# Low-profile pallet-carrying robot

**Who needs it**
- Hospital groups and postal operators move Euro pallets between stores, docks and wards. They buy by tender and repair with their own technicians.
- They want a low self-driving carrier that collects pallets from stands and returns them unattended.

**What it must fit**
- Pallets to EN 13698-1, 1200 x 800 mm, entered lengthwise. Two channels, open below, are 227.5 mm wide and 100 mm high, with centres 372.5 mm apart.
- Existing stands: uprights 1000 mm apart. The pallet's underside is 350 mm above the floor, on 12 mm thick ledges under the outer skids only, 600 mm apart.

**Performance**
- Carries 500 kg, pallet included, with its centre up to 800 mm above the floor and 100 mm off the middle.
- Drives at 2 m/s; turns on the spot in a 1.8 m corridor; raises or lowers a pallet within 5 s.
- Starts fully loaded on a 5% ramp; keeps its drive when the floor dips 10 mm under any wheel.
- Works eight hours at 240 W on average; recharges in 2 h, at a dock or by plug.
- Weighs at most 400 kg empty, for 1000 kg goods lifts.

**Safety and surroundings**
- ISO 3691-4, among people; emergency stops on both long sides.
- Indoors, 5 to 40 °C, on wet-mopped floors.

**Service**
- One technician changes the battery with hand tools, even under a pallet.
- The empty robot can be slung from DIN 580 eyebolts; a dead one can be pushed clear.

**Volume, cost and maker**
- 500 a year. Mid-priced: cost counts, but downtime counts more.
- The maker is a mid-sized industrial truck builder with machining, plate work, welding, coating and assembly. Its regular suppliers cover castings, forgings, gears, profiles, tube, plastics, rubber, printed parts, electronics and drives.

The designer's answer:

## What the stand and pallet leave us

The ledges' undersides are 338 mm up. The deck is at 320 mm and its 1.5 mm pads reach 321.5, which leaves 16.5 mm. The rim makes the robot 920 mm wide, so each upright is 40 mm away.

The channels' roofs are at 450 mm on the stand. Lifting parts at 407 mm pass below them, and a 60 mm stroke to 467 raises the pallet 17 mm off its ledges.

With its load the robot weighs about 844 kg. Two drive wheels at 100 N·m peak and 100 mm radius give 2000 N, so the hardest stop is 2000 / 844 = 2.4 m/s².

## Choices that set the layout

| Question | Chosen | Alternative | Why it loses |
|---|---|---|---|
| What lifts | Two bars, 161 mm wide and 375 mm apart, in the channels | One flat platform between the ledges | It bears only on the middle skid, 145 mm wide; a load 100 mm off centre tips over its edge at 72.5 |
| What drives the bars | One lying actuator per bar, with bell cranks | Four upright jacks | They would stand in the end bays, through the equipment trays, and need four motors in step |
| How the wheels stay down | Drive wheel and front caster on a rocking bogie each side | Drive wheels fixed to the frame among four casters | A dip under a drive wheel leaves it hanging |
| How the rear stands | Both rear casters on one cross rocker | Casters bolted to the frame | A stiff frame on four supports can unload one bogie |

The frame thus rests on three pivots. The rocker swings 1.5° each way: 650 × tan 1.5° = 17 mm between the rear casters. Each bogie rocks 3° to rubber buffers.

## Where the bogie pivot goes

The pivots are the front tipping line, 230 mm ahead of the drive axle and 100 mm up. The frame without bogies is estimated at 267 kg, 63 mm behind the axle and 228 mm up. With the load 100 mm forward and 800 mm high, in the hardest stop:

- Frame: 267 × (9.81 × 0.293 − 2.4 × 0.128) = +685 N·m
- Load: 500 × (9.81 × 0.130 − 2.4 × 0.700) = −202 N·m

The rear casters stay down. With the pivot only 150 mm ahead the sums are +476 and −595 N·m, and they lift.

## Wheels inside the scanners' slot

Two safety scanners at opposite corners look along a slot 38 mm deep, from 172 to 214 mm up. A 200 mm wheel reaches into that height, so it must stand inside the waist. Its outer face is 365 mm from the centreline; the side hatch's inner face is at 368.7. This fixes the wheel centres at 340 mm.

## Drive

- **Speed:** 4400 rpm / 22.89 = 192 rpm, or 2.0 m/s on 200 mm wheels.
- **Torque:** 1.9 × 22.89 = 43 N·m before losses; we rate 40 N·m a wheel, 800 N in all. A 5% ramp takes 844 × 9.81 × 0.05 = 414 N. Rolling adds an estimated 290 N.
- **Reducer:** rated 120 N·m, above the 100 N·m peak.
- **Brakes:** 4 × 22.89 = 92 N·m a wheel, or 1830 N together.
- **Shaft:** a needle bearing beside the wheel takes its direct load, and the gearbox the overhang's moment and any side thrust. An estimated 2.2 kN acts 48 mm outside the bearing's middle, so under this load alone even the 20 mm shaft just inside it bends to no more than 2200 × 48 / 783 = 135 MPa. A fatigue sum with torque, braking and the step's notch is still to be done.

## Lift

Each actuator pushes a rear crank with arms of 40 and 80 mm; two tie rods turn the front crank. Bar force doubles at the rod: 4.9 kN needs about 10 kN at both ends of travel, before friction, against 15 kN. With the load 100 mm sideways, the heavier bar carries 2.45 × (1 + 100/187.5) = 3.8 kN.

Guide posts keep each cover upright. The front one is free fore and aft, so the two cannot bind.

In travel the bars are down and the pallet lies on nine rubber pads. The bars then clear the channel roofs by 14.5 mm.

## Pieces, materials and processes

| Family | Material | Process and what it asks |
|---|---|---|
| Frame plates, cranks, bogie arms | S355 | Laser-cut; frame plates have tabs and slots for welding; bearing seats machined |
| Rocker beam and bearers | S355 | Sawn from bright flat bar; bearers reamed in line after welding |
| Lift channels; trays, posts, brackets | S355; S235 | Laser-cut and bent, one gauge per piece |
| Pins, gear shafts | 42CrMo4 | Turned and ground |
| Wheel hubs, bearing housings | C45 | Turned |
| Wheel cores and treads | Ductile iron, TPU | Sand cast and turned; tread moulded on |
| Deck | Aluminium 6061 | Laser-cut |
| Bar covers, noses | Aluminium 6063, A356 | Extruded; sand cast; welded together |
| Corner shields, bumpers, lenses | ABS, TPU, PC | Injection moulded, with draft |
| Hatches | ABS | Vacuum formed: the tools are cheaper for panels up to 744 mm wide |
| Straight rims | ABS | Extruded and mitred |
| Grip pads | NBR | Die-cut |
| Charging contacts and block | Copper, acetal | Laser-cut |

We buy gear units, motors, actuators, casters, bearings, battery, controllers, scanners, cameras and switchgear.

## Power and cables

The 48 V, 40 Ah battery feeds 25 mm² leads through a 63 A fuse, an isolator and two contactors in series. Bogie cables are held on the gearbox and pass through a window in the web between the axle and the pivot. One plug joins each bar to the frame, so it comes off without rewiring.

## Building and servicing it

1. Weld, machine and coat the frame; hang the rear rocker.
2. Build the bogies complete and push them onto their pivot pins.
3. Fit controllers, trays, cables and corner covers.
4. Lower the deck, then screw on the lift bars.
5. Slide in the battery and hang the hatches.

The battery leaves through the rear hatch after two M6 screws and its plugs. For slinging, four steel bosses in the frame take M16 eyebolts. Two legs carry 344 × 9.81 / 2 / 0.707 = 2.4 kN each, against 3.5 kN allowed.

## Check against the brief

- **Pallet and stand:** met; 16.5 mm below the ledges, 17 mm of lift above, and at least 32 mm beside each bar.
- **500 kg, 800 mm high, 100 mm off centre:** met for lifting force, 2 × 3.8 = 7.6 of 15 kN before friction; the linkage's strength and a speed limit for bends are to be worked out. By the sums above the rear casters stay down in the hardest stop, but braking and bends are to be tested.
- **2 m/s:** met, 2.0 m/s.
- **1.8 m corridor:** met, 1.56 m turning circle.
- **Lift in 5 s:** met, 60 / 15 = 4 s.
- **5% ramp:** to be tested; about 704 of 800 N.
- **10 mm dips:** met; the rocker allows 17 mm and the bogies about 25 mm between their wheels.
- **Eight hours at 240 W:** to be tested; 48 × 40 / 240 = 8.0 h leaves no reserve for losses or ageing, so a larger battery is needed first.
- **2 h recharge:** to be tested; 40 Ah / 25 A = 1.6 h without taper. A larger battery takes longer, and above 50 Ah needs more than 25 A.
- **400 kg:** met at about 344 kg, though our own budget was 315.
- **ISO 3691-4, temperature and wet floors:** to be tested. The floor plate has four drains. With a central load, braking with 1000 N on an estimated 1.8 kN a wheel needs 0.56 of friction; the scanners' fields must allow for less in the wet.
- **Emergency stops:** met, two on each long side.
- **Battery change:** met in layout, as the 210 mm wide pack slides out below the deck through a 288 mm window; handling to be tested.
- **Slinging:** met, 2.4 of 3.5 kN a leg.
- **Pushing a dead robot:** hand levers free the brakes; the push force is to be tested.
- **Mid price:** not costed; parts and tools must be priced for 500 a year.

Weak spots that stay open: hauling a full load at 2 m/s without pause takes 290 × 2 = 580 W at the wheels alone, so the battery then lasts at most 3.3 hours; we must ask buyers how long such hauls last. Higher loads must lie nearer the middle. With the bars raised the robot may only creep; to enforce this, the safety controller needs a signal of their height. The drive controllers lie under the deck, which must be hoisted off with its bars, about 90 kg; whether buyers' workshops have a hoist is not yet known.

design.py (build123d, millimetres) builds the pieces and their assembly, and ends with product, the parts list, where each made piece names the folder of its shop programs. Its other words: bodies: what moves as one, the first standing still; joins: how the copies of a body hold; joints: a tree, each at 0 in the pose drawn; stops: copies that meet at the end of a range; loops: pins that close a linkage; couples: gears, screws, belts and cables; rolls: how it runs on the floor; order: each copy with the way it comes from, and how far; show: about six seconds of the product at work; along: threaded on before the wire is fixed; carries: the load of its use; yearly: how many are made in a year; spec: the ratings, loads, sizes and flows of such a product; drives: what moves each axis; tools: tool points with their payload; unit: two parts of one bought reducer or screw; harnesses: wires and cables with their ends, holds and runs, cut to length; tolerances: datums, sizes and fits that matter, by piece. Part 1 of 5:

FILE: design.py
"""Low-profile pallet transport robot with a two-bar lift. x to the right, y forward, z up; origin on the floor between the drive wheels."""
import functools
import math

from build123d import *


def grid(xs, ys):
    return [(x, y) for y in ys for x in xs]


def four(x, y):
    return grid((-x, x), (-y, y))


# Plate and sheet gauges
T3, T5, T6, T8, T10, T13, T16, T19 = 3.04, 4.76, 6.35, 7.94, 9.53, 12.7, 15.88, 19.05
CLEAR = {3: 3.4, 4: 4.5, 5: 5.5, 6: 6.6, 8: 9, 10: 11}  # clearance holes by thread
PITCH = {3: 0.5, 4: 0.7, 5: 0.8, 6: 1, 8: 1.25, 10: 1.5, 12: 1.75, 14: 2, 16: 2}
FINE = 1.5  # pitch of the fine threads M14 to M20
SINK = {6: 13.5, 8: 18}  # ISO 10642
CLINCH = {4: 5.4, 5: 6.4, 6: 8.7}  # holes for self-clinching nuts
BEARING_PRESS, BUSH_PRESS, KNURL_PRESS = 0.01, 0.05, 0.08  # interference on the diameter
SIDES = (-1, 1)  # left and right, or rear and front

# Deck, pads and rim
DECK_Z = 320
FRAME_TOP = DECK_Z - T8
CEILING = FRAME_TOP - T8  # underside of the top frame
CORNER_X, CORNER_Y = 365, 580  # centre of all corner radii
DECK_R, DECK_STEP = 77, 28
DECK_X, DECK_Y = CORNER_X + DECK_R, CORNER_Y + DECK_R
STEP_X, STEP_Y = 227, 391  # where the deck begins to widen
DECK_SCREW_X, DECK_SCREW_Y = 330, 480
HOIST_THREADS = four(290, 300)  # M8 for DIN 580 eyebolts, only for the unscrewed deck with its two bars, 90 kg; plugged flush in use
SLING_X, SLING_THREAD = 362, 16  # the whole robot is hoisted by DIN 580 M16 eyebolts in four steel bosses of the frame, 500 kg a pair at 45 degrees
SLING_SEAT, SLING_FLANGE = 36, (44, 14)  # the eyebolt's collar seats on the boss, whose flange bears under the top frame
SLING_CAP_T, SLING_CAP_L, SLING_CAP_RELIEF, SLING_CAP_HOLES = 2, 20, (13, 4.15), (4, 24)  # flush with the deck; holes for a pin spanner: size and spacing
PAD_W, PAD_L, PAD_T, PAD_R = 88, 130, 1.5, 4
PAD_X, PAD_Y, MIDDLE_PAD_Y = 353, 556, 530  # under the nine blocks of an EN 13698-1 pallet
RIM_W, RIM_LOW, RIM_KNEE, RIM_TOP, RIM_WALL, RIM_FOOT = 18, 284, 310, 318, 3, 4.5
RIM_FLANGE, RIM_RIB, RIM_SCREW = 24, 8, 17  # inward from the deck's edge
CORNER_RIM_SCREWS = [(DECK_R - RIM_SCREW, -140), (DECK_R - RIM_SCREW, -40), (-40, DECK_R - RIM_SCREW), (-100, DECK_R - RIM_SCREW)]
SIDE_RIM_SCREWS, END_RIM_SCREWS, RIM_HOLE = (-300, -150, 0, 150, 300), (-150, 0, 150), 6.5

# Corner shields and bumpers, about the corner's centre
COVER_R, COVER_WALL, COVER_DRAFT = 70, 3.5, 0.6
FACE = 45  # the hatches' face
SLOT_DEPTH, SLOT_LOW, SLOT_HIGH, WAIST_CHAMFER = 38, 172, 214, 72  # the scanners' slot round the body
WAIST = FACE - SLOT_DEPTH
BUMPER_LOW, BUMPER_TAPER, COVER_TOP = 40, 2.5, 283
END_HALF, SIDE_HALF, SEAM = 219, 372, 1  # half lengths of the hatches
COVER_FLANGE, COVER_RETURN, COVER_SCREW = 13, 14, 7  # the screw is measured from the hatch's edge
SHIELD_SCREW_Z, BUMPER_SCREW_Z = (243, 272), (68, 148)
LAMP_AT, LAMP_Z, LAMP_W, LAMP_H, LAMP_R = -89, 250, 31, 56, 6
LENS_WALL, LENS_FLANGE, LENS_SCREWS, LENS_BOSS_H = 2, (48, 62), [(-20, 0), (20, 0)], 9
SENSOR, SENSOR_AT, SENSOR_IN, SENSOR_Z, SENSOR_DIP = (20, 12, 5), -52, 26, 223, 35  # the range sensors look down at the floor, under the scanners' plane
SENSOR_WINDOW, SENSOR_RIB = (14, 4.5, 29), 2.6  # the opening in the shield's floor: width, and both ends inward from its face
STOP_AT, STOP_CUP, STOP_DEPTH, STOP_WALL, STOP_BEZEL = -146, 58, 15, 2, 1.5  # the cup leaves fingers 12 of room round the head
PANEL_AT, PANEL_HALF, PANEL_LOW, PANEL_WALL = 45, 45, 223, 2.5  # the control panel lies across the corner's diagonal
BUTTON_PITCH, BUTTON_Z, KEY_AT, KEY_Z, BUTTON_HOLE = 29, 244, 15, 267, 16.2
PANEL_HOLES = [*grid((-BUTTON_PITCH, 0, BUTTON_PITCH), [BUTTON_Z]), (KEY_AT, KEY_Z)]

# Hatches, with their face on y = 0
HATCH_LOW, HATCH_R, HATCH_SLOPE = 43, 3.5, 3
HATCH_SHEET, HATCH_WALL = 4, {SIDE_HALF: 3.3, END_HALF: 3.1}  # before and after forming
HATCH_T = HATCH_WALL[END_HALF]
LATCH_IN, LATCH_Z, LATCH_HOLE = 25, 196, 7
HINGE_DEPTH, HINGE_Z, HINGE_HOLE, HOOK_T, HOOK_GAP = 22, 57, 5.1, 8, 2
HINGE_PIN, HOOK_SLOT, HOOK_SHIFT, HOOK_TAIL = 6, 6.8, 7, 35.5
STAY = (4, 32)  # from the hinge pin outward and up to the pin that holds the open hatch level
POST_PINS = [(y - HINGE_DEPTH, z + HINGE_Z) for y, z in ((0, 0), STAY)]
RIB_W, RIB_SHORT, RIB_Z = 25, 35, (45, 273)  # bonded behind the free edges
STRIP_Z, STRIP_H, STRIP_T, STRIP_SHORT, STRIP_NOSE = 203, 8, 4, 66, 15
CORNER_STRIP_L, CORNER_STRIP_AT = 64, -25  # under the two shields that have no scanner
RELEASE_AT, BLANK_AT = (128, 142), (193, 252)
TYPE_PLATE, TYPE_PLATE_Z = (123, 70, 0.76), 129
TYPE_RIVETS = grid((-56.5, 56.5), (TYPE_PLATE_Z - 30, TYPE_PLATE_Z + 30))
LEGEND, LEGEND_DROP, RELEASE_HOLE = (30, 45, 0.8), 7.5, 22.5
READER, READER_X, READER_Z, READER_SCREW_X, READER_CAP_X = (350, 48, 14), -34, 240, 158, 131
READER_CAP, READER_CAP_SCREW, READER_CABLE_AT = (21, READER[1], 6), 11, (170, 201)
CAMERA_X, CAMERA_Z, CAMERA, CAMERA_WINDOW, WINDOW_R = 55, 250, (90, 25, 25), (204, 26), 8
UP_CAMERA, UP_CAMERA_TILT = (590, 233), 22  # the right camera looks up, to watch the height of the load

# Lift bars
BAR_X, BAR_W, BAR_HALF, BAR_LOW, BAR_TOP, BAR_WALL, BAR_R = 187.5, 161, 530, 324, 407, 5, 4
BAR_SKIRT = 4  # thickness of the sides
NOSE_L, NOSE_W, NOSE_DROP, NOTCH_W, NOTCH_L = 70, 87, 13, 44, 40
STROKE = 60

# Welded frame
FLOOR_Z = 30.5
FLOOR_TOP = FLOOR_Z + T6
POST_IN, POST_DEEP, POST_BOLT, POST_BOLT_Z = 10, 100, 80, (235, 272)  # cover posts: in from the hatch's edge, and back from its face
POST_LOW, POST_TOP, POST_TAB = 48, 286, 28
WEB_X = 150  # inner faces
BULKHEAD_Y = SIDE_HALF - POST_IN - T6
WALL_X = END_HALF - POST_IN - T6
WALL_END, WING_END, WING_LOW = 565, 350, 215
WEB_WINDOWS, WEB_WINDOW_Z, WEB_WINDOW_R = [(40, 110), (292, 340)], (120, 220), 15  # for the bogie's and the lift's cables; beside the wheel the web is a splash wall
DRAINS, DRAIN_D = four(135, 340), 10
BAY_X, BAY_Y, END_BAY_Y = 125, 335, (415, 525)  # the top frame's windows
DRIVER_WAY, NUT_WAY = 12.5, 14
MOUNT_T, MOUNT_SCREW = 2, 11  # a tie mount's base, and from its bridge to its M5 screw
TAB_W, TAB_H, TAB_PLAY = 30, 5, 0.2  # tabs in slots locate the plates for welding
WEB_TABS, BULKHEAD_TABS, WING_TABS = (-270, 130), (-80, 80), (-290, 290)
WALL_TAB_Y, WALL_TAB_Z, BRACKET_TAB_Z = 543, 120, 230
PASSAGE_X, PASSAGE_Z, TRIM_L, TRIM_LEG = WEB_X - 6, (75, 282), 185, 5  # the bulkheads' window; edge trim where cables pass
SLING_POINTS = four(SLING_X, BULKHEAD_Y + T6 / 2)  # at the tips of the bulkheads' wings
TRAY_HALF = WALL_X - 0.5  # the screws draw the tall sides out to the walls
TRAY_Z, TRAY_Y, TRAY_L, TRAY_TOP, TRAY_SCREW_Y, TRAY_SCREW_Z = 50, 466, 196, 178, 50, 165
REAR_TRAY_Z = 66  # between the rear rocker and the battery's cradle

# Bogies
AXLE_Z, WHEEL_X, WHEEL_W, CORE_D, CORE_RIM = 100, 340, 50, 184, 166
PIVOT_Y, PIVOT_D, PIVOT_BORE, BOSS_D, ROCK = 230, 35, 39, 60, 3  # far enough ahead that the rear casters stay down in a stop, with the load within its limit
SOCKET_BORE, SOCKET_SPIGOT, BOSS_SPIGOT = PIVOT_D + 0.1, 50, 54  # the socket's bore allows for the welds' shrinkage
PIVOT_THREAD, PIVOT_DRILLED = 23, 32.5
BOSS_X, BOSS_L, THRUST, END_PLAY = 254, 96, 2, 0.3
SOCKET_L = BOSS_X - THRUST - END_PLAY - WEB_X - T6
PIVOT_L = SOCKET_L + BOSS_L + 2 * (THRUST + END_PLAY)
BRACKET_W, BRACKET_OUT, BRACKET_LOW, BRACKET_R, RETAINER = 106, 88, 50, 8, (50, 6)
ARM_X, ARM_LOW, ARM_TOP, ARM_TAIL, ARM_NECK = 272, 42, 155, -195, 400
BUFFER_D, BUFFER_H, BUFFER_ARM = 25, 20, 100
STOP_PLATE_Z = ARM_TOP + BUFFER_H + 5.5
STOP_WING, STOP_WING_PLAY = (40, 12), 0.5  # the stop plate reaches along both legs of its bracket: length, and width at the tip
HORN, HORN_GAPS, SEAT_TAB_Y = (62, 78), (4.2, 5), 435  # behind the buffers, two horns on the arm meet the stop plate: the front one before the caster's screws reach the bumper's ledge, and the rear one
BALLAST_SCREWS, BALLAST_PLATES, BALLAST_TAIL = [(-132, 133), (-175, 85)], 5, -300
CASTER_X, CASTER_Y, CASTER_H, CASTER_PLATE, CASTER_SCREWS, TRAIL = 325, 515, 125, (85, 100, 6), four(30, 40), 35  # EN 12532 top plate, holes 80 x 60
CASTER_D, CASTER_W, CASTER_GAP, CASTER_AXLE = 100, 43, 4, 15

# Rear rocker: both rear casters hang on one beam, so the frame stands on three pivots and an uneven floor unloads neither drive wheel
ROCKER_Z, ROCKER_SWING, ROCKER_THRUST, ROCKER_PLAY = 44.5, 1.5, 1, 0.5
BEAM_W, BEARER_W, BEAM_H = 88.9, 38.1, 28.575  # bright flat bars
BEAM_HUB, BEAM_END_H = 90, 23  # beyond its hub the beam is milled down, and meets the end walls at the ends of its swing
BEAM_LOW, BEARER_GAP = ROCKER_Z - BEAM_H / 2, BEAM_W + 2 * (ROCKER_THRUST + ROCKER_PLAY)
ROCKER_SPAN = BEARER_GAP + 2 * BEARER_W
ROCKER_Y = WALL_END - ROCKER_SPAN / 2
RISER_X, RISER_FOOT, RISER_HEAD = 214, 116, 100  # between the end wall and the circle that the caster sweeps

# Wheel drive, along its axle from the robot's middle
RATIO = 22.89
GEAR_X, GEAR_L, GEAR_H, GEAR_CIRCLE, PILOT_D = 182, 120, 116, 85, 50
HOLLOW_FROM, HOLLOW_TO, RING_X, COLLAR_X, HUB_X, WEB_FACE, HUB_FLANGE, HUB_END = 180, 270, 282, 312, 316, 322, 332, 346
SHAFT_FROM, SHAFT_TO, SHAFT_D, SEAT_D, RING_D, SHAFT_PLAY = 162, 365, 20, 22, 28, 0.02
NEEDLE_D, NEEDLE_W, SEAL_D, SEAL_W, HOUSING_D, HOUSING_FLANGE, HOUSING_T, HOUSING_END = 37, 20, 40, 7, 56, 100, 10, 310
RING_SEAT = SEAT_D + BEARING_PRESS
HUB_D, BOLT_CIRCLE, BOLT_HOLE, BOLT_SEAT, BOLT_CONE = 124, 95, 15, 22, 60  # for M14 x 1.5 wheel bolts with cone seats
LONG_KEY, LONG_KEY_X, SHORT_KEY, SHORT_KEY_X = (6, 6, 50, 3.5), 225, (6, 4, 22, 2.5), 332  # DIN 6885: width, height, length, depth in the shaft
SHORT_KEYWAY = (*SHORT_KEY[:2], SHORT_KEY[2] + SHORT_KEY[0], SHORT_KEY[3])  # the short keys have square ends, and bear over their whole length
MOTOR_X, MOTOR_Y, MOTOR_D, MOTOR_L, MOTOR_FLANGE, MOTOR_CIRCLE, MOTOR_PILOT, MOTOR_SHAFT = 222, -85, 86, 130, 94, 110, 60, 14
MOTOR_KEY, MOTOR_KEY_AT = (5, 5, 20, 3), -18
BRAKE_L, ENCODER_D, ENCODER_L = 36, 56, 22
LEVER_AT, LEVER_L, LEVER_PIN, LEVER_SWING = 27, 115, 6, 12  # the brake's hand release
CLIP_X, CLIP_Y, CLIP_Z, CLIP_SCREW = 235, (-40, 10), 7.3, 13
GEAR_MOUNT_X, GEAR_MOUNT_Y = GEAR_X + 14, -25

# Lift linkage, about the middle of a bar
CHANNEL_W, CHANNEL_H, CHANNEL_HALF, CHANNEL_R = 140, 75, 520, 11
LONG_ARM, SHORT_ARM, LINK_L, LINK_Y, CRANK_OFF = 80, 40, 36, (-400, 400), 77
PIN_D, PIN_HEAD, PIN_BORE, EYE_R, PIN_PLAY = 16, (21, 3), 18, 15, 0.04
LINK_W, CRANK_GAP, CRANK_HUB, TIE_X, TIE_SPACER, LUG_X = 25.4, 27, (28, 124), 28, 4.5, 10.5
EYE_BUSH_L = 25  # ISO 3547 dry bushes in the links and in the actuator's rod eye
CROSS_L, CROSS_ROUND, CROSS_FLAT, CROSS_SCREW, CROSS_WAY = 112, 39, 11, 47, 11
CROSS_SCREWS = grid((-CROSS_SCREW, CROSS_SCREW), LINK_Y)  # these and the guide posts come out from below, through the hatches, and free the cover
CHANNEL_SCREWS, CHANNEL_HOLE = grid((-CROSS_SCREW, CROSS_SCREW), (-505, -200, 60, 430)), 7.5  # from above, into clinch nuts under the deck
CROSS_GROOVE, GROOVE_LEAD, LINK_FOOT = 15.5, 3, 19.5  # each link stands on its foot until the groove in the cover's pad finds its cross pin
LUG_L, LUG_TAB_Y = 90, 40
SWING = math.degrees(math.asin(STROKE / 2 / LONG_ARM))
PAD_Z = BAR_TOP - BAR_WALL - T13
CROSS_Z = PAD_Z - CROSS_FLAT / 2
TIP = (-LONG_ARM * math.cos(math.radians(SWING)), -STROKE / 2)  # the crank's two pins from its pivot, bar down
HEEL = (SHORT_ARM * math.sin(math.radians(SWING)), -SHORT_ARM * math.cos(math.radians(SWING)))
LINK_TILT = math.degrees(math.asin((CRANK_OFF + TIP[0]) / LINK_L))
CRANK_Y = [y + CRANK_OFF for y in LINK_Y]
CRANK_Z = CROSS_Z - LINK_L * math.cos(math.radians(LINK_TILT)) - TIP[1]
ACTUATOR_L, ACTUATOR_D, ANCHOR_Z = 450, 52, 366
ACTUATOR_TILT = math.degrees(math.asin((ANCHOR_Z - CRANK_Z - HEEL[1]) / ACTUATOR_L))
ANCHOR_Y = CRANK_Y[0] + HEEL[0] + ACTUATOR_L * math.cos(math.radians(ACTUATOR_TILT))
GUIDE_OFF, GUIDE_D, GUIDE_BORE, GUIDE_L, GUIDE_SCREW, POST_WAY = 62, 25, 28, 48, 12, 36
GUIDE_Y = [y - GUIDE_OFF for y in LINK_Y]
COVER_PAD_T = 18.5
GUIDE_W, GUIDE_Z = CHANNEL_W - 4, BAR_TOP - BAR_WALL - COVER_PAD_T
GUIDE_PLAY, GUIDE_FLOAT = 0.2, 2  # the rear post runs in a bush; the front one runs in a slot, free by this much fore and aft
SLIDE_T, SLIDE_Z = 16, GUIDE_Z - 1
GUIDE_STUD, GUIDE_THREAD, GUIDE_RELIEF, GUIDE_HEAD = 16, 17, (13.7, 3.15), (31, 7)
GUIDE_SOCKET, GUIDE_PILOT = (10, 7), (10.2, 13)  # hexagon socket in the head, and the hole that it is broached in: size and depth
LIFT_SOCKET, LIFT_SOCKET_D, LIFT_SOCKET_FLAT = (0, 302), 20, 9  # the flat keeps its outlet toward the actuator
PIN_FLOAT, BENT_FLOAT, PIN_GROOVE = 0.5, 1.2, (15.2, 1.1)  # more end float across the bent channel and the welded bearers; groove for a DIN 471 circlip
PIN_SPAN = {"pivot": CHANNEL_W, "tie": 2 * (TIE_X + T13), "link": CRANK_GAP + 2 * T10, "anchor": CHANNEL_W, "rocker": ROCKER_SPAN}  # the anchor pin fills its holes in both walls, which the skirt passes
PIN_GRIP = {kind: span + (BENT_FLOAT if span >= CHANNEL_W else PIN_FLOAT) for kind, span in PIN_SPAN.items()}

# Sensors and electrics
SCANNER_OUT, SCANNER_R, SCANNER_NECK, SCANNER_BACK, SCANNER_Z = 9, 52, 74, 56, (174, 222, 294)  # the hood's rim, the body's underside and its top
SCANNER_SCREWS, SCANNER_HANGERS, SCANNER_PLUG = grid((-38, 38), (235, 277)), grid((-25, 25), [-22]), (13, 253)
CAMERA_BACK, CAMERA_SCREW, CAMERA_HANGERS, CAMERA_FLANGE = 593, 22.5, grid((-70, 70), [542]), 530
BATTERY, BATTERY_Y, BATTERY_Z = (210, 330, 150), -380, PASSAGE_Z[0] + T3  # its cradle lies across the rear bulkhead's sill, and it slides out through the rear hatch
BATTERY_FLANGE, BATTERY_PLUG = (22, 5), (20, -BATTERY[1] / 2 - 16, 50)  # on the pack's rear face; the plug is an SB175, and pulls out to the left
BATTERY_SCREWS = grid((-88, 88), [-(BATTERY[1] + BATTERY_FLANGE[0]) / 2])
BATTERY_BUFFERS, BATTERY_CUP, BATTERY_SQUEEZE = grid((-70, 70), [38]), 10, 0.5  # two buffers enter cups in the pack's front, and hold that end down
CRADLE_FRONT, CRADLE_H, CRADLE_PLAY = BATTERY_Y + BATTERY[1] / 2 + BUFFER_H - BATTERY_CUP - BATTERY_SQUEEZE, 40, 1
CRADLE_HALF = BATTERY[0] / 2 + CRADLE_PLAY + T3
AERIAL_X, AERIAL_Y, AERIAL_L, AERIAL_SCREW, AERIAL_PLUG = 328, 612, 70, 15, (20, 10)  # behind the plastic shields at two opposite corners
SOUNDER_WAY = 36  # the sounder speaks down through the front tray
DOCK_Y, DOCK_BLOCK, DOCK_SCREWS, CONTACT_X, CONTACT, CONTACT_SCREW = 525, (200, 72), four(88, 22), 50, (34, 68), 17
DOCK_T, SLEEVE_D, SLEEVE_L, SLEEVE_FLANGE = 10, 12, 10.5, (16, 8)  # the terminals are clamped on metal alone, 5 above the tray
BOARD_T, BOARD_R, STANDOFF_H = 1.6, 3, 10
PROXIMITY_BOARD = (50, 60)
BOARDS = {"Power board": ((170, 80), (0, 290)), "Carrier board": ((130, 80), (-59, 196))}  # size and place on the floor
# Cased units: size, place, and what they stand on
UNITS = {
    "Motor controller": ((160, 110, 45), (0, 80), "floor"),
    "Lift controller": ((90, 80, 35), (67, 196), "floor"),
    "Computer": ((110, 110, 50), (-122, 428), "front"),
    "Router": ((76, 90, 30), (0, 425), "front"),
    "Safety controller": ((110, 120, 80), (122, 433), "front"),
    "Sounder": ((50, 50, 30), (-150, 525), "front"),
    "Main fuse": ((60, 30, 25), (-150, -405), "rear"),
    "Isolator": ((70, 70, 60), (-146, -520), "rear"),
    "Fuse block": ((56, 110, 40), (152, -438), "rear"),
    "Charging socket": ((38, 50, 50), (162, -536), "rear"),
    "Converter": ((70, 100, 35), (-75, -45), "floor"),
    "Precharge relay": ((36, 60, 50), (-92, -145), "floor"),
    "Precharge resistor": ((50, 22, 16), (12, -40), "floor"),
}
CONTACTOR, CONTACTORS = (50, 50, 62), [(64, -135), (-20, -135), (82, -65)]  # on the floor
RESISTOR_TAG = (18, 6)  # from the middle, and height
FOOT, FOOT_T = 12, 3  # mounting feet at both ends of a unit
# Sockets on top of the units: plug, x, y
SOCKETS = {
    "Motor controller": {"left": ("ferrule 3", -52, 0), "supply": ("ferrule 2", 0, -38), "right": ("ferrule 3", 52, 0), "left hall": ("Micro-Fit 2x3", -60, 38),
                         "link": ("Micro-Fit 2x5", -22, 38), "auxiliary": ("ferrule 2", 20, 38), "right hall": ("Micro-Fit 2x3", 60, 38),
                         "precharge": ("ferrule 1", 36, -38)},  # a second terminal of the fused auxiliary output
    "Lift controller": {"supply": ("ferrule 2", 20, -24), "bus": ("Micro-Fit 2x2", -25, -24), "left": ("Mini-Fit 2x4", -22, 22), "right": ("Mini-Fit 2x4", 22, 22),
                        "safe-off": ("pluggable 3.81 4", 26, -1)},
    "Computer": {"supply": ("Micro-Fit 2x1", -35, -35), "board": ("USB-A", 0, -35), "network": ("RJ45", 35, -10), "left": ("USB-A", -10, 35), "right": ("USB-A", 30, 35)},
    "Router": {"supply": ("Micro-Fit 2x1", -20, -32), "computer": ("RJ45", -20, 0), "safety": ("RJ45", 20, 0), "front": ("RJ45", -20, 30), "rear": ("RJ45", 20, -30),
               "aerial 1": ("SMA", 27, 30), "aerial 2": ("SMA", 7, 30)},
    "Safety controller": {"supply": ("pluggable 3.81 2", -42, -48), "lift": ("pluggable 3.81 4", -12, -48), "drive": ("Micro-Fit 2x8", 30, -48),
                          "network": ("RJ45", -42, -24), "input 1": ("pluggable 3.81 4", -12, -24), "panel": ("pluggable 3.81 6", 30, -24),
                          "input 2": ("pluggable 3.81 4", -40, 0), "input 3": ("pluggable 3.81 4", -12, 0), "input 4": ("pluggable 3.81 4", 30, 0),
                          "coils": ("pluggable 3.81 8", -26, 24), "input 5": ("pluggable 3.81 8", 30, 24), "feedback": ("pluggable 3.81 8", -26, 48), "input 6": ("pluggable 3.81 8", 30, 48)},
    "Sounder": {"supply": ("Micro-Fit 2x1", 0, 0)},
    "Main fuse": {"in": ("ring M6", 18, 0), "out": ("ring M6", -18, 0)},
    "Isolator": {"in": ("ring M6", -18, 0), "out": ("ring M6", 18, 0)},
    "Fuse block": {"socket": ("ferrule 2", 10, -44), "battery +": ("ferrule 1", -12, -22), "battery -": ("ferrule 1", 12, -22), "drive +": ("ferrule 1", -12, 2), "drive -": ("ferrule 1", 12, 2),
                   "dock +": ("ferrule 1", -12, 22), "dock -": ("ferrule 1", 12, 22), "precharge": ("ferrule 1", -18, 42), "converter": ("ferrule 2", 6, 42)},
    "Converter": {"in": ("ferrule 2", 0, -32), "out": ("ferrule 2", 0, 32)},
    "Charging socket": {"wires": ("ferrule 2", 0, 10)},
    "Contactor": {"in": ("ring M6", 13, 0), "out": ("ring M6", -13, 0), "coil": ("Micro-Fit 2x2", 0, -16)},  # pins 3 and 4 are the mirror contact
    "Precharge relay": {"in": ("ferrule 1", 0, -20), "out": ("ferrule 1", 0, 20), "coil": ("Micro-Fit 2x2", 0, 0)},
    "Precharge resistor": {},
    "Battery": {"signals": ("Micro-Fit 2x3", -85, -125)},
}
POLE_PITCH, SOCKET_H = 12, 4
MOUTHS = {"Micro-Fit 2x1": (4, 7), "Micro-Fit 2x2": (7, 7), "Micro-Fit 2x3": (10, 7), "Micro-Fit 2x5": (16, 7), "Micro-Fit 2x8": (25, 7), "Mini-Fit 2x4": (18, 10), "USB-A": (13, 6), "RJ45": (12, 8),
          "pluggable 3.81 2": (9, 8), "pluggable 3.81 4": (16, 8), "pluggable 3.81 6": (24, 8), "pluggable 3.81 8": (32, 8)}


# ---------------------------------------------------------------- drawing aids

BASED = (Align.CENTER, Align.CENTER, Align.MIN)
HUNG = (Align.CENTER, Align.CENTER, Align.MAX)
UP, DOWN = (0, 0, 1), (0, 0, -1)


def moved(points, by):
    return [(x + by[0], y + by[1]) for x, y in points]


def circle_of(diameter, count=4, start=45):
    return [(diameter / 2 * math.cos(a), diameter / 2 * math.sin(a)) for a in (math.radians(start + 360 * k / count) for k in range(count))]


def lean(height, degrees=COVER_DRAFT):
    return height * math.tan(math.radians(degrees))


def shifted(points, by):
    """An open polyline moved to its right, with mitred corners."""
    ways = [(Vector(b) - Vector(a)).normalized() for a, b in zip(points, points[1:])]
    rights = [Vector(w.Y, -w.X) for w in ways]
    corners = [Vector(p) + (m + n) * (by / (1 + m.dot(n))) for p, m, n in zip(points, rights[:1] + rights, rights + rights[-1:])]
    return [(c.X, c.Y) for c in corners]


def outline(*corners):
    """A closed outline through corners (x, y) or (x, y, radius)."""
    if sum(a[0] * b[1] - a[1] * b[0] for a, b in zip(corners, corners[1:] + corners[:1])) < 0:
        corners = corners[::-1]
    with BuildSketch() as shape:
        Polygon(*[c[:2] for c in corners], align=None)
        for c in corners:
            if len(c) == 3:
                fillet(shape.vertices().sort_by_distance(c[:2])[0], c[2])
    return shape.sketch


def folded(path, t, r):
    """The section of a sheet that lies to the right of path and is bent to the inner radius r."""
    other = shifted(path, t)
    left = [(Vector(b) - Vector(a)).cross(Vector(c) - Vector(b)).Z > 0 for a, b, c in zip(path, path[1:], path[2:])]
    near = [(*p, r if turn else r + t) for p, turn in zip(path[1:], left)]
    far = [(*p, r + t if turn else r) for p, turn in zip(other[1:], left)]
    return outline(path[0], *near, path[-1], other[-1], *far[::-1], other[0])


def holes(diameter, points):
    """Round holes in the sketch that is open."""
    with Locations(*points):
        Circle(diameter / 2, mode=Mode.SUBTRACT)


def window(x0, x1, y0, y1, r=15):
    """A rounded window in the sketch that is open."""
    with Locations(((x0 + x1) / 2, (y0 + y1) / 2)):
        RectangleRounded(abs(x1 - x0), abs(y1 - y0), r, mode=Mode.SUBTRACT)


def weld_tabs(points, upright=False):
    """Tabs on a level or an upright edge of the sketch that is open."""
    with Locations(*points):
        Rectangle(TAB_W, 2 * TAB_H, rotation=90 * upright)


def weld_slots(points, t, upright=False, play=TAB_PLAY):
    """Slots for the tabs of a plate of thickness t, in the sketch that is open."""
    with Locations(*points):
        Rectangle(TAB_W + 2 * TAB_PLAY, t + 2 * play, rotation=90 * upright, mode=Mode.SUBTRACT)


def drill(plane, diameter, points, depth=None):
    """Holes in the part that is open: blind into the plane, or through all."""
    with Locations(plane), Locations(*points):
        Cylinder(diameter / 2, depth or 3000, align=HUNG if depth else (Align.CENTER,) * 3, mode=Mode.SUBTRACT)


def block(x0, x1, y0, y1, z0, z1, mode=Mode.ADD):
    """A box between two corners, in the part that is open."""
    with Locations(((x0 + x1) / 2, (y0 + y1) / 2, (z0 + z1) / 2)):
        Box(abs(x1 - x0), abs(y1 - y0), abs(z1 - z0), mode=mode)


def rod(diameter, start, end, plane=Plane.XY, points=((0, 0),), mode=Mode.ADD):
    """Cylinders along the plane's normal, in the part that is open."""
    with Locations(plane.offset((start + end) / 2)), Locations(*points):
        Cylinder(diameter / 2, abs(end - start), mode=mode)


def turn(*steps):
    """Revolves a half section of (diameter, z) about z, in the part that is open."""
    revolve(Plane.XZ * outline(*[(d / 2, *rest) for d, *rest in steps]), Axis.Z)


def tube_section(outer, bore, start, end, edge):
    """Half section of a sleeve with its four edges chamfered: first the outside, then the bore."""
    return [(outer - 2 * edge, start), (outer, start + edge), (outer, end - edge), (outer - 2 * edge, end),
            (bore + 2 * edge, end), (bore, end - edge), (bore, start + edge), (bore + 2 * edge, start)]


def hexagon(flats, start, end, mode=Mode.ADD):
    with BuildSketch(Plane.XY.offset(start)) as shape:
        RegularPolygon(flats / 2, 6, major_radius=False)
    extrude(shape.sketch, amount=end - start, mode=mode)


def other_hand(part):
    with BuildPart() as twin:
        add(part)
        mirror(about=Plane.YZ, mode=Mode.REPLACE)
    return twin.part


# ---------------------------------------------------------------- deck and rim

def deck_outline():
    quarter = [(DECK_X - DECK_STEP, STEP_Y), (DECK_X, STEP_Y + DECK_STEP), (DECK_X, DECK_Y, DECK_R), (STEP_X + DECK_STEP, DECK_Y), (STEP_X, DECK_Y - DECK_STEP)]
    half = quarter + [(-x, *rest) for x, *rest in quarter[::-1]]
    return outline(*half, *[(-x, -y, *r) for x, y, *r in half])


def under_bars(points):
    return [p for s in SIDES for p in moved(points, (s * BAR_X, 0))]


def lift_ways():
    """Ways for the cross pins' screws, the guide posts and the lift sockets, in the sketch that is open."""
    holes(DRIVER_WAY, under_bars(CROSS_SCREWS))
    holes(POST_WAY, under_bars([(0, GUIDE_Y[0])]))
    with Locations(*under_bars([(0, (LIFT_SOCKET[1] + GUIDE_Y[1]) / 2)])):
        SlotCenterToCenter(GUIDE_Y[1] - LIFT_SOCKET[1], POST_WAY, rotation=90, mode=Mode.SUBTRACT)


def make_deck():
    with BuildPart() as deck:
        with BuildSketch():
            add(deck_outline())
            holes(CLINCH[6], under_bars(CHANNEL_SCREWS))
            lift_ways()
            holes(8, HOIST_THREADS)
            holes(SLING_SEAT + 2, SLING_POINTS)
        extrude(amount=T8)
        with Locations(Plane.XY.offset(T8)), Locations(*four(DECK_SCREW_X, DECK_SCREW_Y)):
            CounterSinkHole(CLEAR[8] / 2, SINK[8] / 2, counter_sink_angle=90)
    return deck.part


def make_boss_cap():
    (neck, relief), (hole, spacing) = SLING_CAP_RELIEF, SLING_CAP_HOLES
    with BuildPart() as cap:
        turn((0, -SLING_CAP_L), (neck, -SLING_CAP_L), (SLING_THREAD, 1.5 - SLING_CAP_L), (SLING_THREAD, -relief), (neck, -relief), (neck, 0),
             (SLING_SEAT, 0), (SLING_SEAT, SLING_CAP_T), (0, SLING_CAP_T))
        drill(Plane.XY, hole, circle_of(spacing, 2, 90))
    return cap.part


def make_grip_pad():
    with BuildPart() as pad:
        with BuildSketch():
            RectangleRounded(PAD_W, PAD_L, PAD_R)
        extrude(amount=PAD_T)
    return pad.part


def rim_underside():
    """From the flange's edge to the skirt's, as (outward from the deck's edge, height)."""
    under = CEILING - RIM_FOOT
    return [(-RIM_FLANGE - 0.1, under), (-RIM_RIB - 1.2, under), (-RIM_RIB - 1, RIM_LOW), (1 - RIM_RIB, RIM_LOW), (1.2 - RIM_RIB, under), (RIM_WALL + 0.3, under, 2),
            (RIM_WALL + 0.6, RIM_TOP - 3.4, 1), (RIM_W - 6.6, RIM_TOP - 4.4, 2), (RIM_W - RIM_WALL - 0.5, RIM_KNEE - 1, 2), (RIM_W - RIM_WALL, RIM_LOW)]


def rim_section(hollow=True):
    under = rim_underside() if hollow else rim_underside()[:3]
    return outline((RIM_W, RIM_LOW), (RIM_W - 0.5, RIM_KNEE, 5), (RIM_W - 5, RIM_TOP - 1.5, 5), (0.6, RIM_TOP, 1), (0.3, CEILING), (-RIM_FLANGE, CEILING), *under)


def round_the_corner(section, short=0.0):
    """A section led round the deck's corner and cut off in line with the deck's two steps."""
    with BuildPart() as rim:
        start = Plane.XZ * Pos(DECK_R, 0) * section
        revolve(start, Axis.Z, 90)
        extrude(start, amount=CORNER_Y / 2, dir=(0, -1, 0))
        extrude(Rot(Z=90) * start, amount=CORNER_X / 2, dir=(-1, 0, 0))
        split(bisect_by=Plane((DECK_R, STEP_Y + DECK_STEP - CORNER_Y, RIM_LOW), z_dir=(-1, 1, -0.03)).offset(short))
        split(bisect_by=Plane((STEP_X + DECK_STEP - CORNER_X, DECK_R, RIM_LOW), z_dir=(1, -1, -0.03)).offset(short))
    return rim.part


@functools.cache
def make_corner_rim():
    with BuildPart() as rim:
        add(round_the_corner(rim_section(hollow=False)))
        groove = outline((1 - RIM_RIB, RIM_LOW - 1), *rim_underside()[4:-1], (RIM_W - RIM_WALL, RIM_LOW - 1))
        add(round_the_corner(groove, RIM_WALL), mode=Mode.SUBTRACT)
        drill(Plane.XY, RIM_HOLE, CORNER_RIM_SCREWS)
    return rim.part


def make_scanner_rim():
    return other_hand(make_corner_rim())


def straight_rim(half, screws):
    with BuildPart() as rim:
        extrude(Plane.YZ * rim_section(), amount=half + RIM_W, both=True)
        for s in SIDES:
            split(bisect_by=Plane((s * (half - SEAM), 0, 0), z_dir=(-s, 1, 0)))
        drill(Plane.XY, RIM_HOLE, grid(screws, [-RIM_SCREW]))
    return rim.part


def make_side_rim():
    return straight_rim(STEP_Y, SIDE_RIM_SCREWS)


def make_end_rim():
    return straight_rim(STEP_X, END_RIM_SCREWS)


# ---------------------------------------------------------------- corner covers: +x is the robot's side, +y its end

EDGE_X, EDGE_Y = END_HALF + SEAM - CORNER_X, SIDE_HALF + SEAM - CORNER_Y
DIAGONAL = Plane((0, 0, 0), x_dir=(-1, 1, 0), z_dir=(1, 1, 0))


def corner_plan(z, out=0.0, reach=0.0, bulge=0.0):
    """The plan of a corner cover at height z: moved outward, run on past its two edges, and with its proud part alone moved by bulge."""
    r, x0, y0 = COVER_R + bulge, EDGE_X + COVER_FLANGE, EDGE_Y + COVER_FLANGE
    line = shifted([(FACE, EDGE_Y - reach), (FACE, y0), (r, y0 + COVER_RETURN), (r, r), (x0 + COVER_RETURN, r), (x0, FACE), (EDGE_X - reach, FACE)], out)
    return Plane.XY.offset(z) * outline(*line[:2], (*line[2], 6 + out), (*line[3], r + out), (*line[4], 6 + out), *line[5:], (EDGE_X - reach, EDGE_Y - reach))


def waist_plan(z, out=0.0, reach=0.0):
    line = shifted([(WAIST, EDGE_Y - reach), (WAIST, WAIST - WAIST_CHAMFER), (WAIST - WAIST_CHAMFER, WAIST), (EDGE_X - reach, WAIST)], out)
    return Plane.XY.offset(z) * outline(line[0], (*line[1], 10 + out), (*line[2], 10 + out), line[3], (EDGE_X - reach, EDGE_Y - reach))


def shield_face(side, along):
    """The shield's drafted outer face at lamp height, on the robot's side or on its end."""
    out, tip = COVER_R + lean(LAMP_Z - SLOT_HIGH), -lean(1)
    return Plane((out, along, LAMP_Z), x_dir=(0, 1, 0), z_dir=(1, 0, tip)) if side else Plane((along, out, LAMP_Z), x_dir=(-1, 0, 0), z_dir=(0, 1, tip))


def shield_openings():
    """What is cut out of a shield's side, and out of its end: the lamp's window, the screw holes, and on the side the stop button's window."""
    cuts = []
    for side, flange in zip((True, False), cover_screw_planes()):
        with BuildPart() as cut:
            with BuildSketch(shield_face(side, LAMP_AT).offset(-2 * COVER_WALL)):
                RectangleRounded(LAMP_W + 0.6, LAMP_H + 0.6, LAMP_R)
                if side:
                    with Locations((STOP_AT - LAMP_AT, 0)):
                        RectangleRounded(STOP_CUP + 0.6, STOP_CUP + 0.6, 5)
            extrude(amount=COVER_R / 2)
            rod(CLEAR[5] + 0.3, -6, COVER_R, flange, grid([0], SHIELD_SCREW_Z))
        cuts.append(cut.part)
    return cuts


def cover_screw_planes():
    """Where the screws stand on the side flange and on the end flange; y of each plane is the height."""
    return [Plane((FACE, EDGE_Y - SEAM + COVER_SCREW, 0), x_dir=(0, 1, 0), z_dir=(1, 0, 0)), Plane((EDGE_X - SEAM + COVER_SCREW, FACE, 0), x_dir=(-1, 0, 0), z_dir=(0, 1, 0))]


@functools.cache
def shield_body():
    draft = lean(COVER_TOP - SLOT_HIGH)
    with BuildPart() as body:
        loft([corner_plan(SLOT_HIGH, reach=-draft), corner_plan(COVER_TOP, draft)], ruled=True)
    return body.part


@functools.cache
def shield_room():
    with BuildPart() as room:
        loft([corner_plan(z, lean(z - SLOT_HIGH) - COVER_WALL, 10) for z in (SLOT_HIGH + COVER_WALL, COVER_TOP + 1)], ruled=True)
    return room.part


SENSOR_SEATS = [Location((COVER_R, SENSOR_AT, 0), (0, 0, -90)), Location((SENSOR_AT, COVER_R, 0))]  # under the shield's side and its end, with y outward
SENSOR_FACE = Plane(Location((0, -SENSOR_IN, SENSOR_Z), (-90 - SENSOR_DIP, 0, 0)))
CORNER_STRIP_SEAT = Plane((CORNER_STRIP_AT, CORNER_STRIP_AT, SLOT_HIGH), x_dir=(-1, 1, 0), z_dir=DOWN)


def sensor_ribs():
    """Two ribs beside the opening, on whose slopes the range sensor is bonded."""
    floor, length = SLOT_HIGH + COVER_WALL - 1, SENSOR_WINDOW[2]
    with BuildPart() as ribs:
        with BuildSketch(Plane.XY.offset(floor)), Locations((0, -2 - length / 2)), GridLocations(SENSOR_WINDOW[0] + SENSOR_RIB + 0.6, 0, 2, 1):
            Rectangle(SENSOR_RIB, length)
        extrude(amount=SENSOR[1], taper=1)
        split(bisect_by=SENSOR_FACE)
    return ribs.part


def sensor_opening():
    width, near, far = SENSOR_WINDOW
    with BuildPart() as opening:
        with BuildSketch(Plane.XY.offset(SLOT_HIGH)), Locations((0, -(near + far) / 2)):
            RectangleRounded(width, far - near, 2)
        extrude(amount=COVER_WALL, taper=-2)
    return opening.part


@functools.cache
def make_corner_shield():
    with BuildPart() as shield:
        add(shield_body())
        add(shield_room(), mode=Mode.SUBTRACT)
        loft([waist_plan(SLOT_HIGH - 1, -COVER_WALL - 1, 10), waist_plan(SLOT_HIGH + COVER_WALL + 1, -COVER_WALL - 0.7, 10)], ruled=True, mode=Mode.SUBTRACT)
        add(shield_openings(), mode=Mode.SUBTRACT)
        add([seat * sensor_opening() for seat in SENSOR_SEATS], mode=Mode.SUBTRACT)
        add([seat * sensor_ribs() for seat in SENSOR_SEATS])
        with BuildSketch(CORNER_STRIP_SEAT), Locations((CORNER_STRIP_L / 2 - STRIP_NOSE, 0)):  # for the corner light's lead
            Circle(LATCH_HOLE / 2)
        extrude(amount=-COVER_WALL, taper=-2, mode=Mode.SUBTRACT)
    return shield.part


def panel_opening():
    with BuildPart() as opening:
        extrude(DIAGONAL * outline((-PANEL_HALF, PANEL_LOW), (PANEL_HALF, PANEL_LOW), (PANEL_HALF + 0.7, COVER_TOP + 1), (-PANEL_HALF - 0.7, COVER_TOP + 1)), amount=COVER_R + 6)
    return opening.part


def make_control_shield():
    with BuildPart() as shield:
        add(make_corner_shield())
        add(panel_opening(), mode=Mode.SUBTRACT)
    return shield.part


def make_scanner_shield():
    with BuildPart() as shield:
        add(make_corner_shield())
        with BuildSketch(Plane.XY.offset(SLOT_HIGH - 1)):  # the floor slides in round the scanner's neck
            SlotCenterPoint((-SCANNER_R / 2, -SCANNER_R / 2), (SCANNER_OUT, SCANNER_OUT), SCANNER_NECK + 6)
        extrude(amount=COVER_WALL + 2, taper=-3, mode=Mode.SUBTRACT)
        mirror(about=Plane.YZ, mode=Mode.REPLACE)
    return shield.part


@functools.cache
def bumper_room():
    """The hollow under a bumper's ledge and behind its waist."""
    under = SLOT_LOW - COVER_WALL - 1
    with BuildPart() as room:
        loft([corner_plan(BUMPER_LOW - 1, -COVER_WALL, 10, -BUMPER_TAPER), corner_plan(under, -COVER_WALL, 10, -BUMPER_TAPER - lean(under - BUMPER_LOW))], ruled=True)
        loft([waist_plan(z, -COVER_WALL - lean(z - SLOT_LOW), 10) for z in (under - 1, SLOT_HIGH + 1)], ruled=True)
    return room.part


@functools.cache
def make_corner_bumper():
    with BuildPart() as bumper:
        loft([corner_plan(BUMPER_LOW, bulge=-BUMPER_TAPER), corner_plan(SLOT_LOW - 2), corner_plan(SLOT_LOW, -1.5)], ruled=True)
        loft([waist_plan(z, -lean(z - SLOT_LOW)) for z in (SLOT_LOW - 1, SLOT_HIGH)], ruled=True)
        add(bumper_room(), mode=Mode.SUBTRACT)
        for plane in cover_screw_planes():
            drill(plane.offset(2), CLEAR[5] + 0.3, grid([0], BUMPER_SCREW_Z), 8)
    return bumper.part


def make_scanner_bumper():
    return other_hand(make_corner_bumper())


def make_lamp_lens():
    """Its face lies on z = 0, flush with the shield; the flange is bonded behind the wall and carries the board."""
    back = -COVER_WALL - LENS_WALL
    with BuildPart() as lens:
        with BuildSketch(Plane.XY.offset(back)):
            RectangleRounded(*LENS_FLANGE, 4)
        extrude(amount=LENS_WALL, taper=1)
        with BuildSketch(Plane.XY.offset(-COVER_WALL)):
            RectangleRounded(LAMP_W, LAMP_H, LAMP_R)
        extrude(amount=COVER_WALL, taper=2)
        with BuildSketch(Plane.XY.offset(back)):
            RectangleRounded(LAMP_W - 2 * LENS_WALL, LAMP_H - 2 * LENS_WALL, LAMP_R - LENS_WALL)
        extrude(amount=COVER_WALL, taper=2, mode=Mode.SUBTRACT)
        with BuildSketch(Plane.XY.offset(back)), Locations(*LENS_SCREWS):
            Circle(3.2)
        extrude(amount=-LENS_BOSS_H, taper=1)
        with Locations(Plane.XY.offset(back - LENS_BOSS_H)), Locations(*LENS_SCREWS):
            Cone(1.2, 1.1, LENS_BOSS_H, align=BASED, mode=Mode.SUBTRACT)
    return lens.part

def make_stop_cup():
    with BuildPart() as cup:
        with BuildSketch():
            RectangleRounded(STOP_CUP + 4, STOP_CUP + 4, 6)
        extrude(amount=STOP_BEZEL, taper=1)
        with BuildSketch():
            RectangleRounded(STOP_CUP, STOP_CUP, 5)
        extrude(amount=-STOP_DEPTH - STOP_WALL, taper=2)
        with BuildSketch(Plane.XY.offset(STOP_BEZEL)):
            RectangleRounded(STOP_CUP - 2 * STOP_WALL, STOP_CUP - 2 * STOP_WALL, 3)
        extrude(amount=-STOP_DEPTH - STOP_BEZEL, taper=2, mode=Mode.SUBTRACT)
        drill(Plane.XY, BUTTON_HOLE, [(0, 0)])
    return cup.part


def panel_tray(inset):
    """Narrows from the corner's face to the panel's floor; z runs out along the diagonal, and y is the height."""
    with BuildPart() as solid:
        with BuildSketch(Plane.XY.offset(COVER_R)), Locations((0, (PANEL_LOW + COVER_TOP) / 2)):
            Rectangle(2 * (PANEL_HALF - inset), COVER_TOP - PANEL_LOW - 2 * inset)
        extrude(amount=PANEL_AT - PANEL_WALL + inset - COVER_R, taper=COVER_DRAFT)
    return solid.part


def make_control_panel():
    with BuildPart() as panel:
        add(panel_tray(0))
        add(panel_tray(PANEL_WALL), mode=Mode.SUBTRACT)
        rod(2 * COVER_R, 0, DECK_Z, Plane.ZX, mode=Mode.INTERSECT)
        drill(Plane.XY, BUTTON_HOLE, PANEL_HOLES)
    return panel.part


# ---------------------------------------------------------------- hatches

def hatch_line(over=0):
    """The outer face from top to bottom, as (y, z)."""
    return [(0, COVER_TOP + over), (0, SLOT_HIGH + 1), (-SLOT_DEPTH, SLOT_HIGH + 1 - HATCH_SLOPE), (-SLOT_DEPTH, SLOT_LOW + HATCH_SLOPE), (0, SLOT_LOW), (0, HATCH_LOW - over)]


def strip_lead_x(half):
    return STRIP_SHORT + STRIP_NOSE - half


def hatch_holes(half):
    """(diameter, x, z) for the two latches and the light strip's lead."""
    return [(LATCH_HOLE, *p) for p in ((LATCH_IN - half, LATCH_Z), (half - LATCH_IN, LATCH_Z), (strip_lead_x(half), STRIP_Z))]


REAR_HATCH_HOLES = [(RELEASE_HOLE, *RELEASE_AT), (20, *BLANK_AT), (9, *READER_CABLE_AT), *[(CLEAR[4] + 0.5, READER_X + s * READER_SCREW_X, READER_Z) for s in SIDES],
                    *[(2.5, *p) for p in TYPE_RIVETS]]


def hatch(half, more_holes=()):
    with BuildPart() as panel:
        extrude(Plane.YZ * folded(hatch_line(), HATCH_WALL[half], HATCH_R), amount=half, both=True)
        for d, x, z in [*hatch_holes(half), *more_holes]:
            drill(Plane.XZ, d, [(x, z)])
    return panel.part


def make_side_hatch():
    return hatch(SIDE_HALF)


def make_rear_hatch():
    return hatch(END_HALF, REAR_HATCH_HOLES)


def make_front_hatch():
    with BuildPart() as panel:
        add(hatch(END_HALF))
        with BuildSketch(Plane.XZ), Locations((0, CAMERA_Z)):
            RectangleRounded(*CAMERA_WINDOW, WINDOW_R)
        extrude(amount=HATCH_T, mode=Mode.SUBTRACT)
    return panel.part


def hatch_rib(half):
    end = half - RIB_SHORT
    with BuildPart() as rib:
        with BuildSketch():
            add(outline((-end, 0), (end, 0), (end, -RIB_W, 15), (-end, -RIB_W, 15)))
        extrude(amount=HOOK_T)
    return rib.part


def make_side_rib():
    return hatch_rib(SIDE_HALF)


def make_end_rib():
    return hatch_rib(END_HALF)


def make_camera_window():
    with BuildPart() as pane:
        with BuildSketch():
            RectangleRounded(CAMERA_WINDOW[0] + 16, CAMERA_WINDOW[1] + 16, 8)
        extrude(amount=2)
    return pane.part


def make_type_plate():
    with BuildPart() as plate:
        with BuildSketch():
            RectangleRounded(*TYPE_PLATE[:2], 4)
            holes(3.1, moved(TYPE_RIVETS, (0, -TYPE_PLATE_Z)))  # lets the hatch grow with heat
        extrude(amount=TYPE_PLATE[2])
    return plate.part


def make_legend_plate():
    with BuildPart() as plate:
        with BuildSketch():
            with Locations((0, -LEGEND_DROP)):
                RectangleRounded(*LEGEND[:2], 2)
            holes(RELEASE_HOLE, [(0, 0)])
        extrude(amount=LEGEND[2])
    return plate.part


def make_hinge_hook():
    """About the hinge pin; the back is bonded to the hatch. The pin lies at the far end of a J slot, and the tail meets the stay pin when the hatch is level."""
    back, column, low, tail = HINGE_DEPTH - HATCH_T, STAY[0] + HINGE_PIN / 2 + 0.6, -8.4, STAY[0] - HINGE_PIN / 2
    seat = (HINGE_PIN - HOOK_SLOT) / 2 + 0.05
    with BuildPart() as hook:
        with BuildSketch():
            add(outline((back, low), (back, 45), (column, 45, 3), (column, 26, 2), (-6, 22, 6), (-14, tail, 3), (-HOOK_TAIL, tail, 2), (-HOOK_TAIL, low, 6)))
            SlotCenterPoint((HOOK_SHIFT / 2, seat), (0, seat), HOOK_SLOT, mode=Mode.SUBTRACT)
            SlotCenterPoint((HOOK_SHIFT, low), (HOOK_SHIFT, seat), HOOK_SLOT, mode=Mode.SUBTRACT)
        extrude(amount=HOOK_T)
    return hook.part


# ---------------------------------------------------------------- bar covers

def arch(y, half, low, top, r):
    return Plane.XZ.offset(-y) * outline((-half, low), (half, low), (half, top, r), (-half, top, r))


def bar_section():
    half, inner = BAR_W / 2, BAR_W / 2 - BAR_SKIRT
    right = [(half, BAR_TOP, BAR_R), (half, BAR_LOW, 1), (inner, BAR_LOW, 1), (inner, BAR_TOP - BAR_WALL, 2)]
    return outline(*right, *[(-x, *rest) for x, *rest in right[::-1]])


def make_bar_cover():
    with BuildPart() as cover:
        extrude(Plane.XZ * bar_section(), amount=BAR_HALF, both=True)
    return cover.part


def notch(grow, r):
    line = shifted([(NOTCH_W, NOSE_L + NOTCH_L), (0, NOSE_L - NOTCH_L), (-NOTCH_W, NOSE_L + NOTCH_L)], -grow)
    return outline(line[0], (*line[1], r + grow), line[2])


def nose_body(notched):
    """From its weld face on y = 0 to its tip."""
    with BuildPart() as body:
        loft([arch(0, BAR_W / 2, BAR_LOW, BAR_TOP, BAR_R), arch(NOSE_L, NOSE_W / 2, BAR_LOW + lean(NOSE_L, 1.5), BAR_TOP - NOSE_DROP, BAR_R)], ruled=True)
        if notched:
            extrude(notch(0, 8), amount=BAR_TOP, mode=Mode.SUBTRACT)
    return body.part


def nose_room(notched):
    """The hollow, open underneath."""
    narrow, fall = (BAR_W - NOSE_W) / 2 / NOSE_L, NOSE_DROP / NOSE_L
    with BuildPart() as room:
        loft([arch(y, BAR_W / 2 - BAR_WALL - 0.5 - narrow * y, BAR_LOW - 35 + fall * y, BAR_TOP - BAR_WALL - fall * y, 3) for y in (0, NOSE_L - BAR_WALL)], ruled=True)
        if notched:
            extrude(notch(BAR_WALL, 8), amount=BAR_TOP, mode=Mode.SUBTRACT)
    return room.part


def nose(notched):
    with BuildPart() as cap:
        add(nose_body(notched))
        add(nose_room(notched), mode=Mode.SUBTRACT)
    return cap.part


def make_rear_nose():
    return nose(False)


def make_front_nose():
    return nose(True)


# ---------------------------------------------------------------- welded frame

CORNERS = [(1, 1), (-1, -1), (-1, 1), (1, -1)]  # front right, rear left, and the scanners' two


def facing(origin, normal):
    """A place whose z is the normal and, unless that is upright, whose y is up."""
    across = Vector(UP).cross(Vector(normal))
    return Plane(origin, x_dir=across if across.length else (1, 0, 0), z_dir=normal).location


def scanner_place(sx, sy):
    """On the floor under the scanner's axis, with y looking out along the diagonal."""
    return Location((sx * (CORNER_X + SCANNER_OUT), sy * (CORNER_Y + SCANNER_OUT), 0), (0, 0, math.degrees(math.atan2(-sx, sy))))


RIM_SCREWS = [*[(sx * (CORNER_X + x), sy * (CORNER_Y + y)) for sx, sy in CORNERS for x, y in CORNER_RIM_SCREWS],
              *[(s * (DECK_X - DECK_STEP - RIM_SCREW), y) for s in SIDES for y in SIDE_RIM_SCREWS],
              *[(x, s * (DECK_Y - DECK_STEP - RIM_SCREW)) for s in SIDES for x in END_RIM_SCREWS]]
HANGER_SCREWS = [*[tuple((scanner_place(*c) * Pos(*p)).position)[:2] for c in CORNERS[2:] for p in SCANNER_HANGERS], *CAMERA_HANGERS]


def caster_screws(sx, sy):
    return moved(CASTER_SCREWS, (sx * CASTER_X, sy * CASTER_Y))


def feet(size, at=(0, 0)):
    return moved([(s * (size[0] + FOOT) / 2, 0) for s in SIDES], at)


def unit_screws(stand):
    cases = [(size, at) for size, at, on in UNITS.values() if on == stand] + [(CONTACTOR, at) for at in CONTACTORS if stand == "floor"]
    return [p for size, at in cases for p in feet(size, at)]


def board_holes(size):
    x, y = size[0] / 2 - 5, size[1] / 2 - 5
    return grid((-x, 0, x), (-y, y))


STANDOFFS = [p for size, at in BOARDS.values() for p in moved(board_holes(size), at)]
CRADLE_SCREWS, CRADLE_BUFFERS = moved(BATTERY_SCREWS, (0, BATTERY_Y)), moved(BATTERY_BUFFERS, (0, BATTERY_Z))
AERIAL_HOLES = [(AERIAL_SCREW, 0), (0, AERIAL_SCREW)]
AERIALS = [Plane((s * AERIAL_X, s * AERIAL_Y, CEILING), x_dir=(s, 0, 0), z_dir=DOWN).location for s in (1, -1)]
AERIAL_SCREWS = [tuple((place * Pos(*p)).position)[:2] for place in AERIALS for p in AERIAL_HOLES]
WEB_SLOTS, BULKHEAD_MIDDLES = grid([s * (WEB_X + T6 / 2) for s in SIDES], WEB_TABS), [s * (BULKHEAD_Y + T6 / 2) for s in SIDES]


def make_top_frame():
    with BuildPart() as plate:
        with BuildSketch():
            add(deck_outline())
            window(-BAY_X, BAY_X, -BAY_Y, BAY_Y, 25)
            for s in SIDES:
                window(s * 258, s * 375, -BAY_Y, BAY_Y, 25)
                window(-BAY_X, BAY_X, s * END_BAY_Y[0], s * END_BAY_Y[1], 25)
            for sx, sy in CORNERS:
                window(sx * 310, sx * 392, sy * 390, sy * 450)
            holes(NUT_WAY, under_bars(CHANNEL_SCREWS))
            holes(DRIVER_WAY, caster_screws(-1, -1) + caster_screws(1, -1))
            lift_ways()
            weld_slots(WEB_SLOTS, T6, upright=True)
            weld_slots(grid(WING_TABS, BULKHEAD_MIDDLES), T6)
            weld_slots(four(WALL_X + T6 / 2, WALL_TAB_Y), T6, upright=True)
            holes(SLING_SEAT + 2 * TAB_PLAY, SLING_POINTS)
            holes(8, four(DECK_SCREW_X, DECK_SCREW_Y))
            holes(5, RIM_SCREWS + AERIAL_SCREWS + mount_threads("Top frame"))
        extrude(amount=T8)
        with Locations(Plane.XY.offset(T8)), Locations(*HANGER_SCREWS):
            CounterSinkHole(CLEAR[6] / 2, SINK[6] / 2, counter_sink_angle=90)
    return plate.part


def make_lifting_boss():
    """Its flange bears on the top frame's underside at z = 0; the thread takes the eyebolt's whole shank."""
    (flange, deep), top = SLING_FLANGE, DECK_Z - SLING_CAP_T - CEILING
    with BuildPart() as boss:
        turn((SLING_THREAD, -deep), (flange - 2, -deep), (flange, 1 - deep), (flange, 0), (SLING_SEAT, 0), (SLING_SEAT, top - 0.5), (SLING_SEAT - 1, top),
             (SLING_THREAD + 2, top), (SLING_THREAD, top - 1))
    return boss.part


def make_floor():
    with BuildPart() as plate:
        with BuildSketch():
            RectangleRounded(2 * (WEB_X + T6 + 7), 2 * (BULKHEAD_Y + T6 + 7), 3)
            weld_slots(WEB_SLOTS, T6, upright=True)
            weld_slots(grid(BULKHEAD_TABS, [*BULKHEAD_MIDDLES, CRADLE_FRONT + T6 / 2]), T6)
            holes(DRAIN_D, DRAINS)
            holes(4, unit_screws("floor"))
            holes(3, STANDOFFS)
        extrude(amount=T6)
    return plate.part


def make_web():
    with BuildPart() as plate:
        with BuildSketch():
            add(outline((-BULKHEAD_Y, FLOOR_TOP), (BULKHEAD_Y, FLOOR_TOP), (BULKHEAD_Y, CEILING), (-BULKHEAD_Y, CEILING)))
            weld_tabs(grid(WEB_TABS, (FLOOR_TOP, CEILING)))
            weld_slots(grid([PIVOT_Y + s * (BRACKET_W - T6) / 2 for s in SIDES], [BRACKET_TAB_Z]), T6, upright=True, play=0.5)
            for span in WEB_WINDOWS:
                window(*span, *WEB_WINDOW_Z, WEB_WINDOW_R)
            holes(CLEAR[10], [(PIVOT_Y, AXLE_Z)])
            holes(5, mount_threads("Web"))
        extrude(amount=T6)
    return plate.part


def make_bulkhead():
    boss_x, boss_z = SLING_X - SLING_FLANGE[0] / 2 - TAB_PLAY, CEILING - SLING_FLANGE[1]
    right = [(WALL_X + T6 + 7, FLOOR_TOP), (WALL_X + T6 + 7, WING_LOW, 15), (WING_END, WING_LOW, 5), (WING_END, boss_z), (boss_x, boss_z), (boss_x, CEILING)]
    with BuildPart() as plate:
        with BuildSketch():
            add(outline(*right, *[(-x, *rest) for x, *rest in right[::-1]]))
            weld_tabs(grid(BULKHEAD_TABS, [FLOOR_TOP]) + grid(WING_TABS, [CEILING]))
            weld_slots(grid([s * (WALL_X + T6 / 2) for s in SIDES], [WALL_TAB_Z]), T6, upright=True)
            window(-PASSAGE_X, PASSAGE_X, *PASSAGE_Z, 10)
            for s in SIDES:  # clears the guide posts' heads
                window(s * BAR_X - 13, s * BAR_X + 13, CEILING - 11, CEILING + 11, 3)
            holes(6, grid([s * (CORNER_X + FACE - POST_BOLT) for s in SIDES], POST_BOLT_Z))
        extrude(amount=T6)
    return plate.part
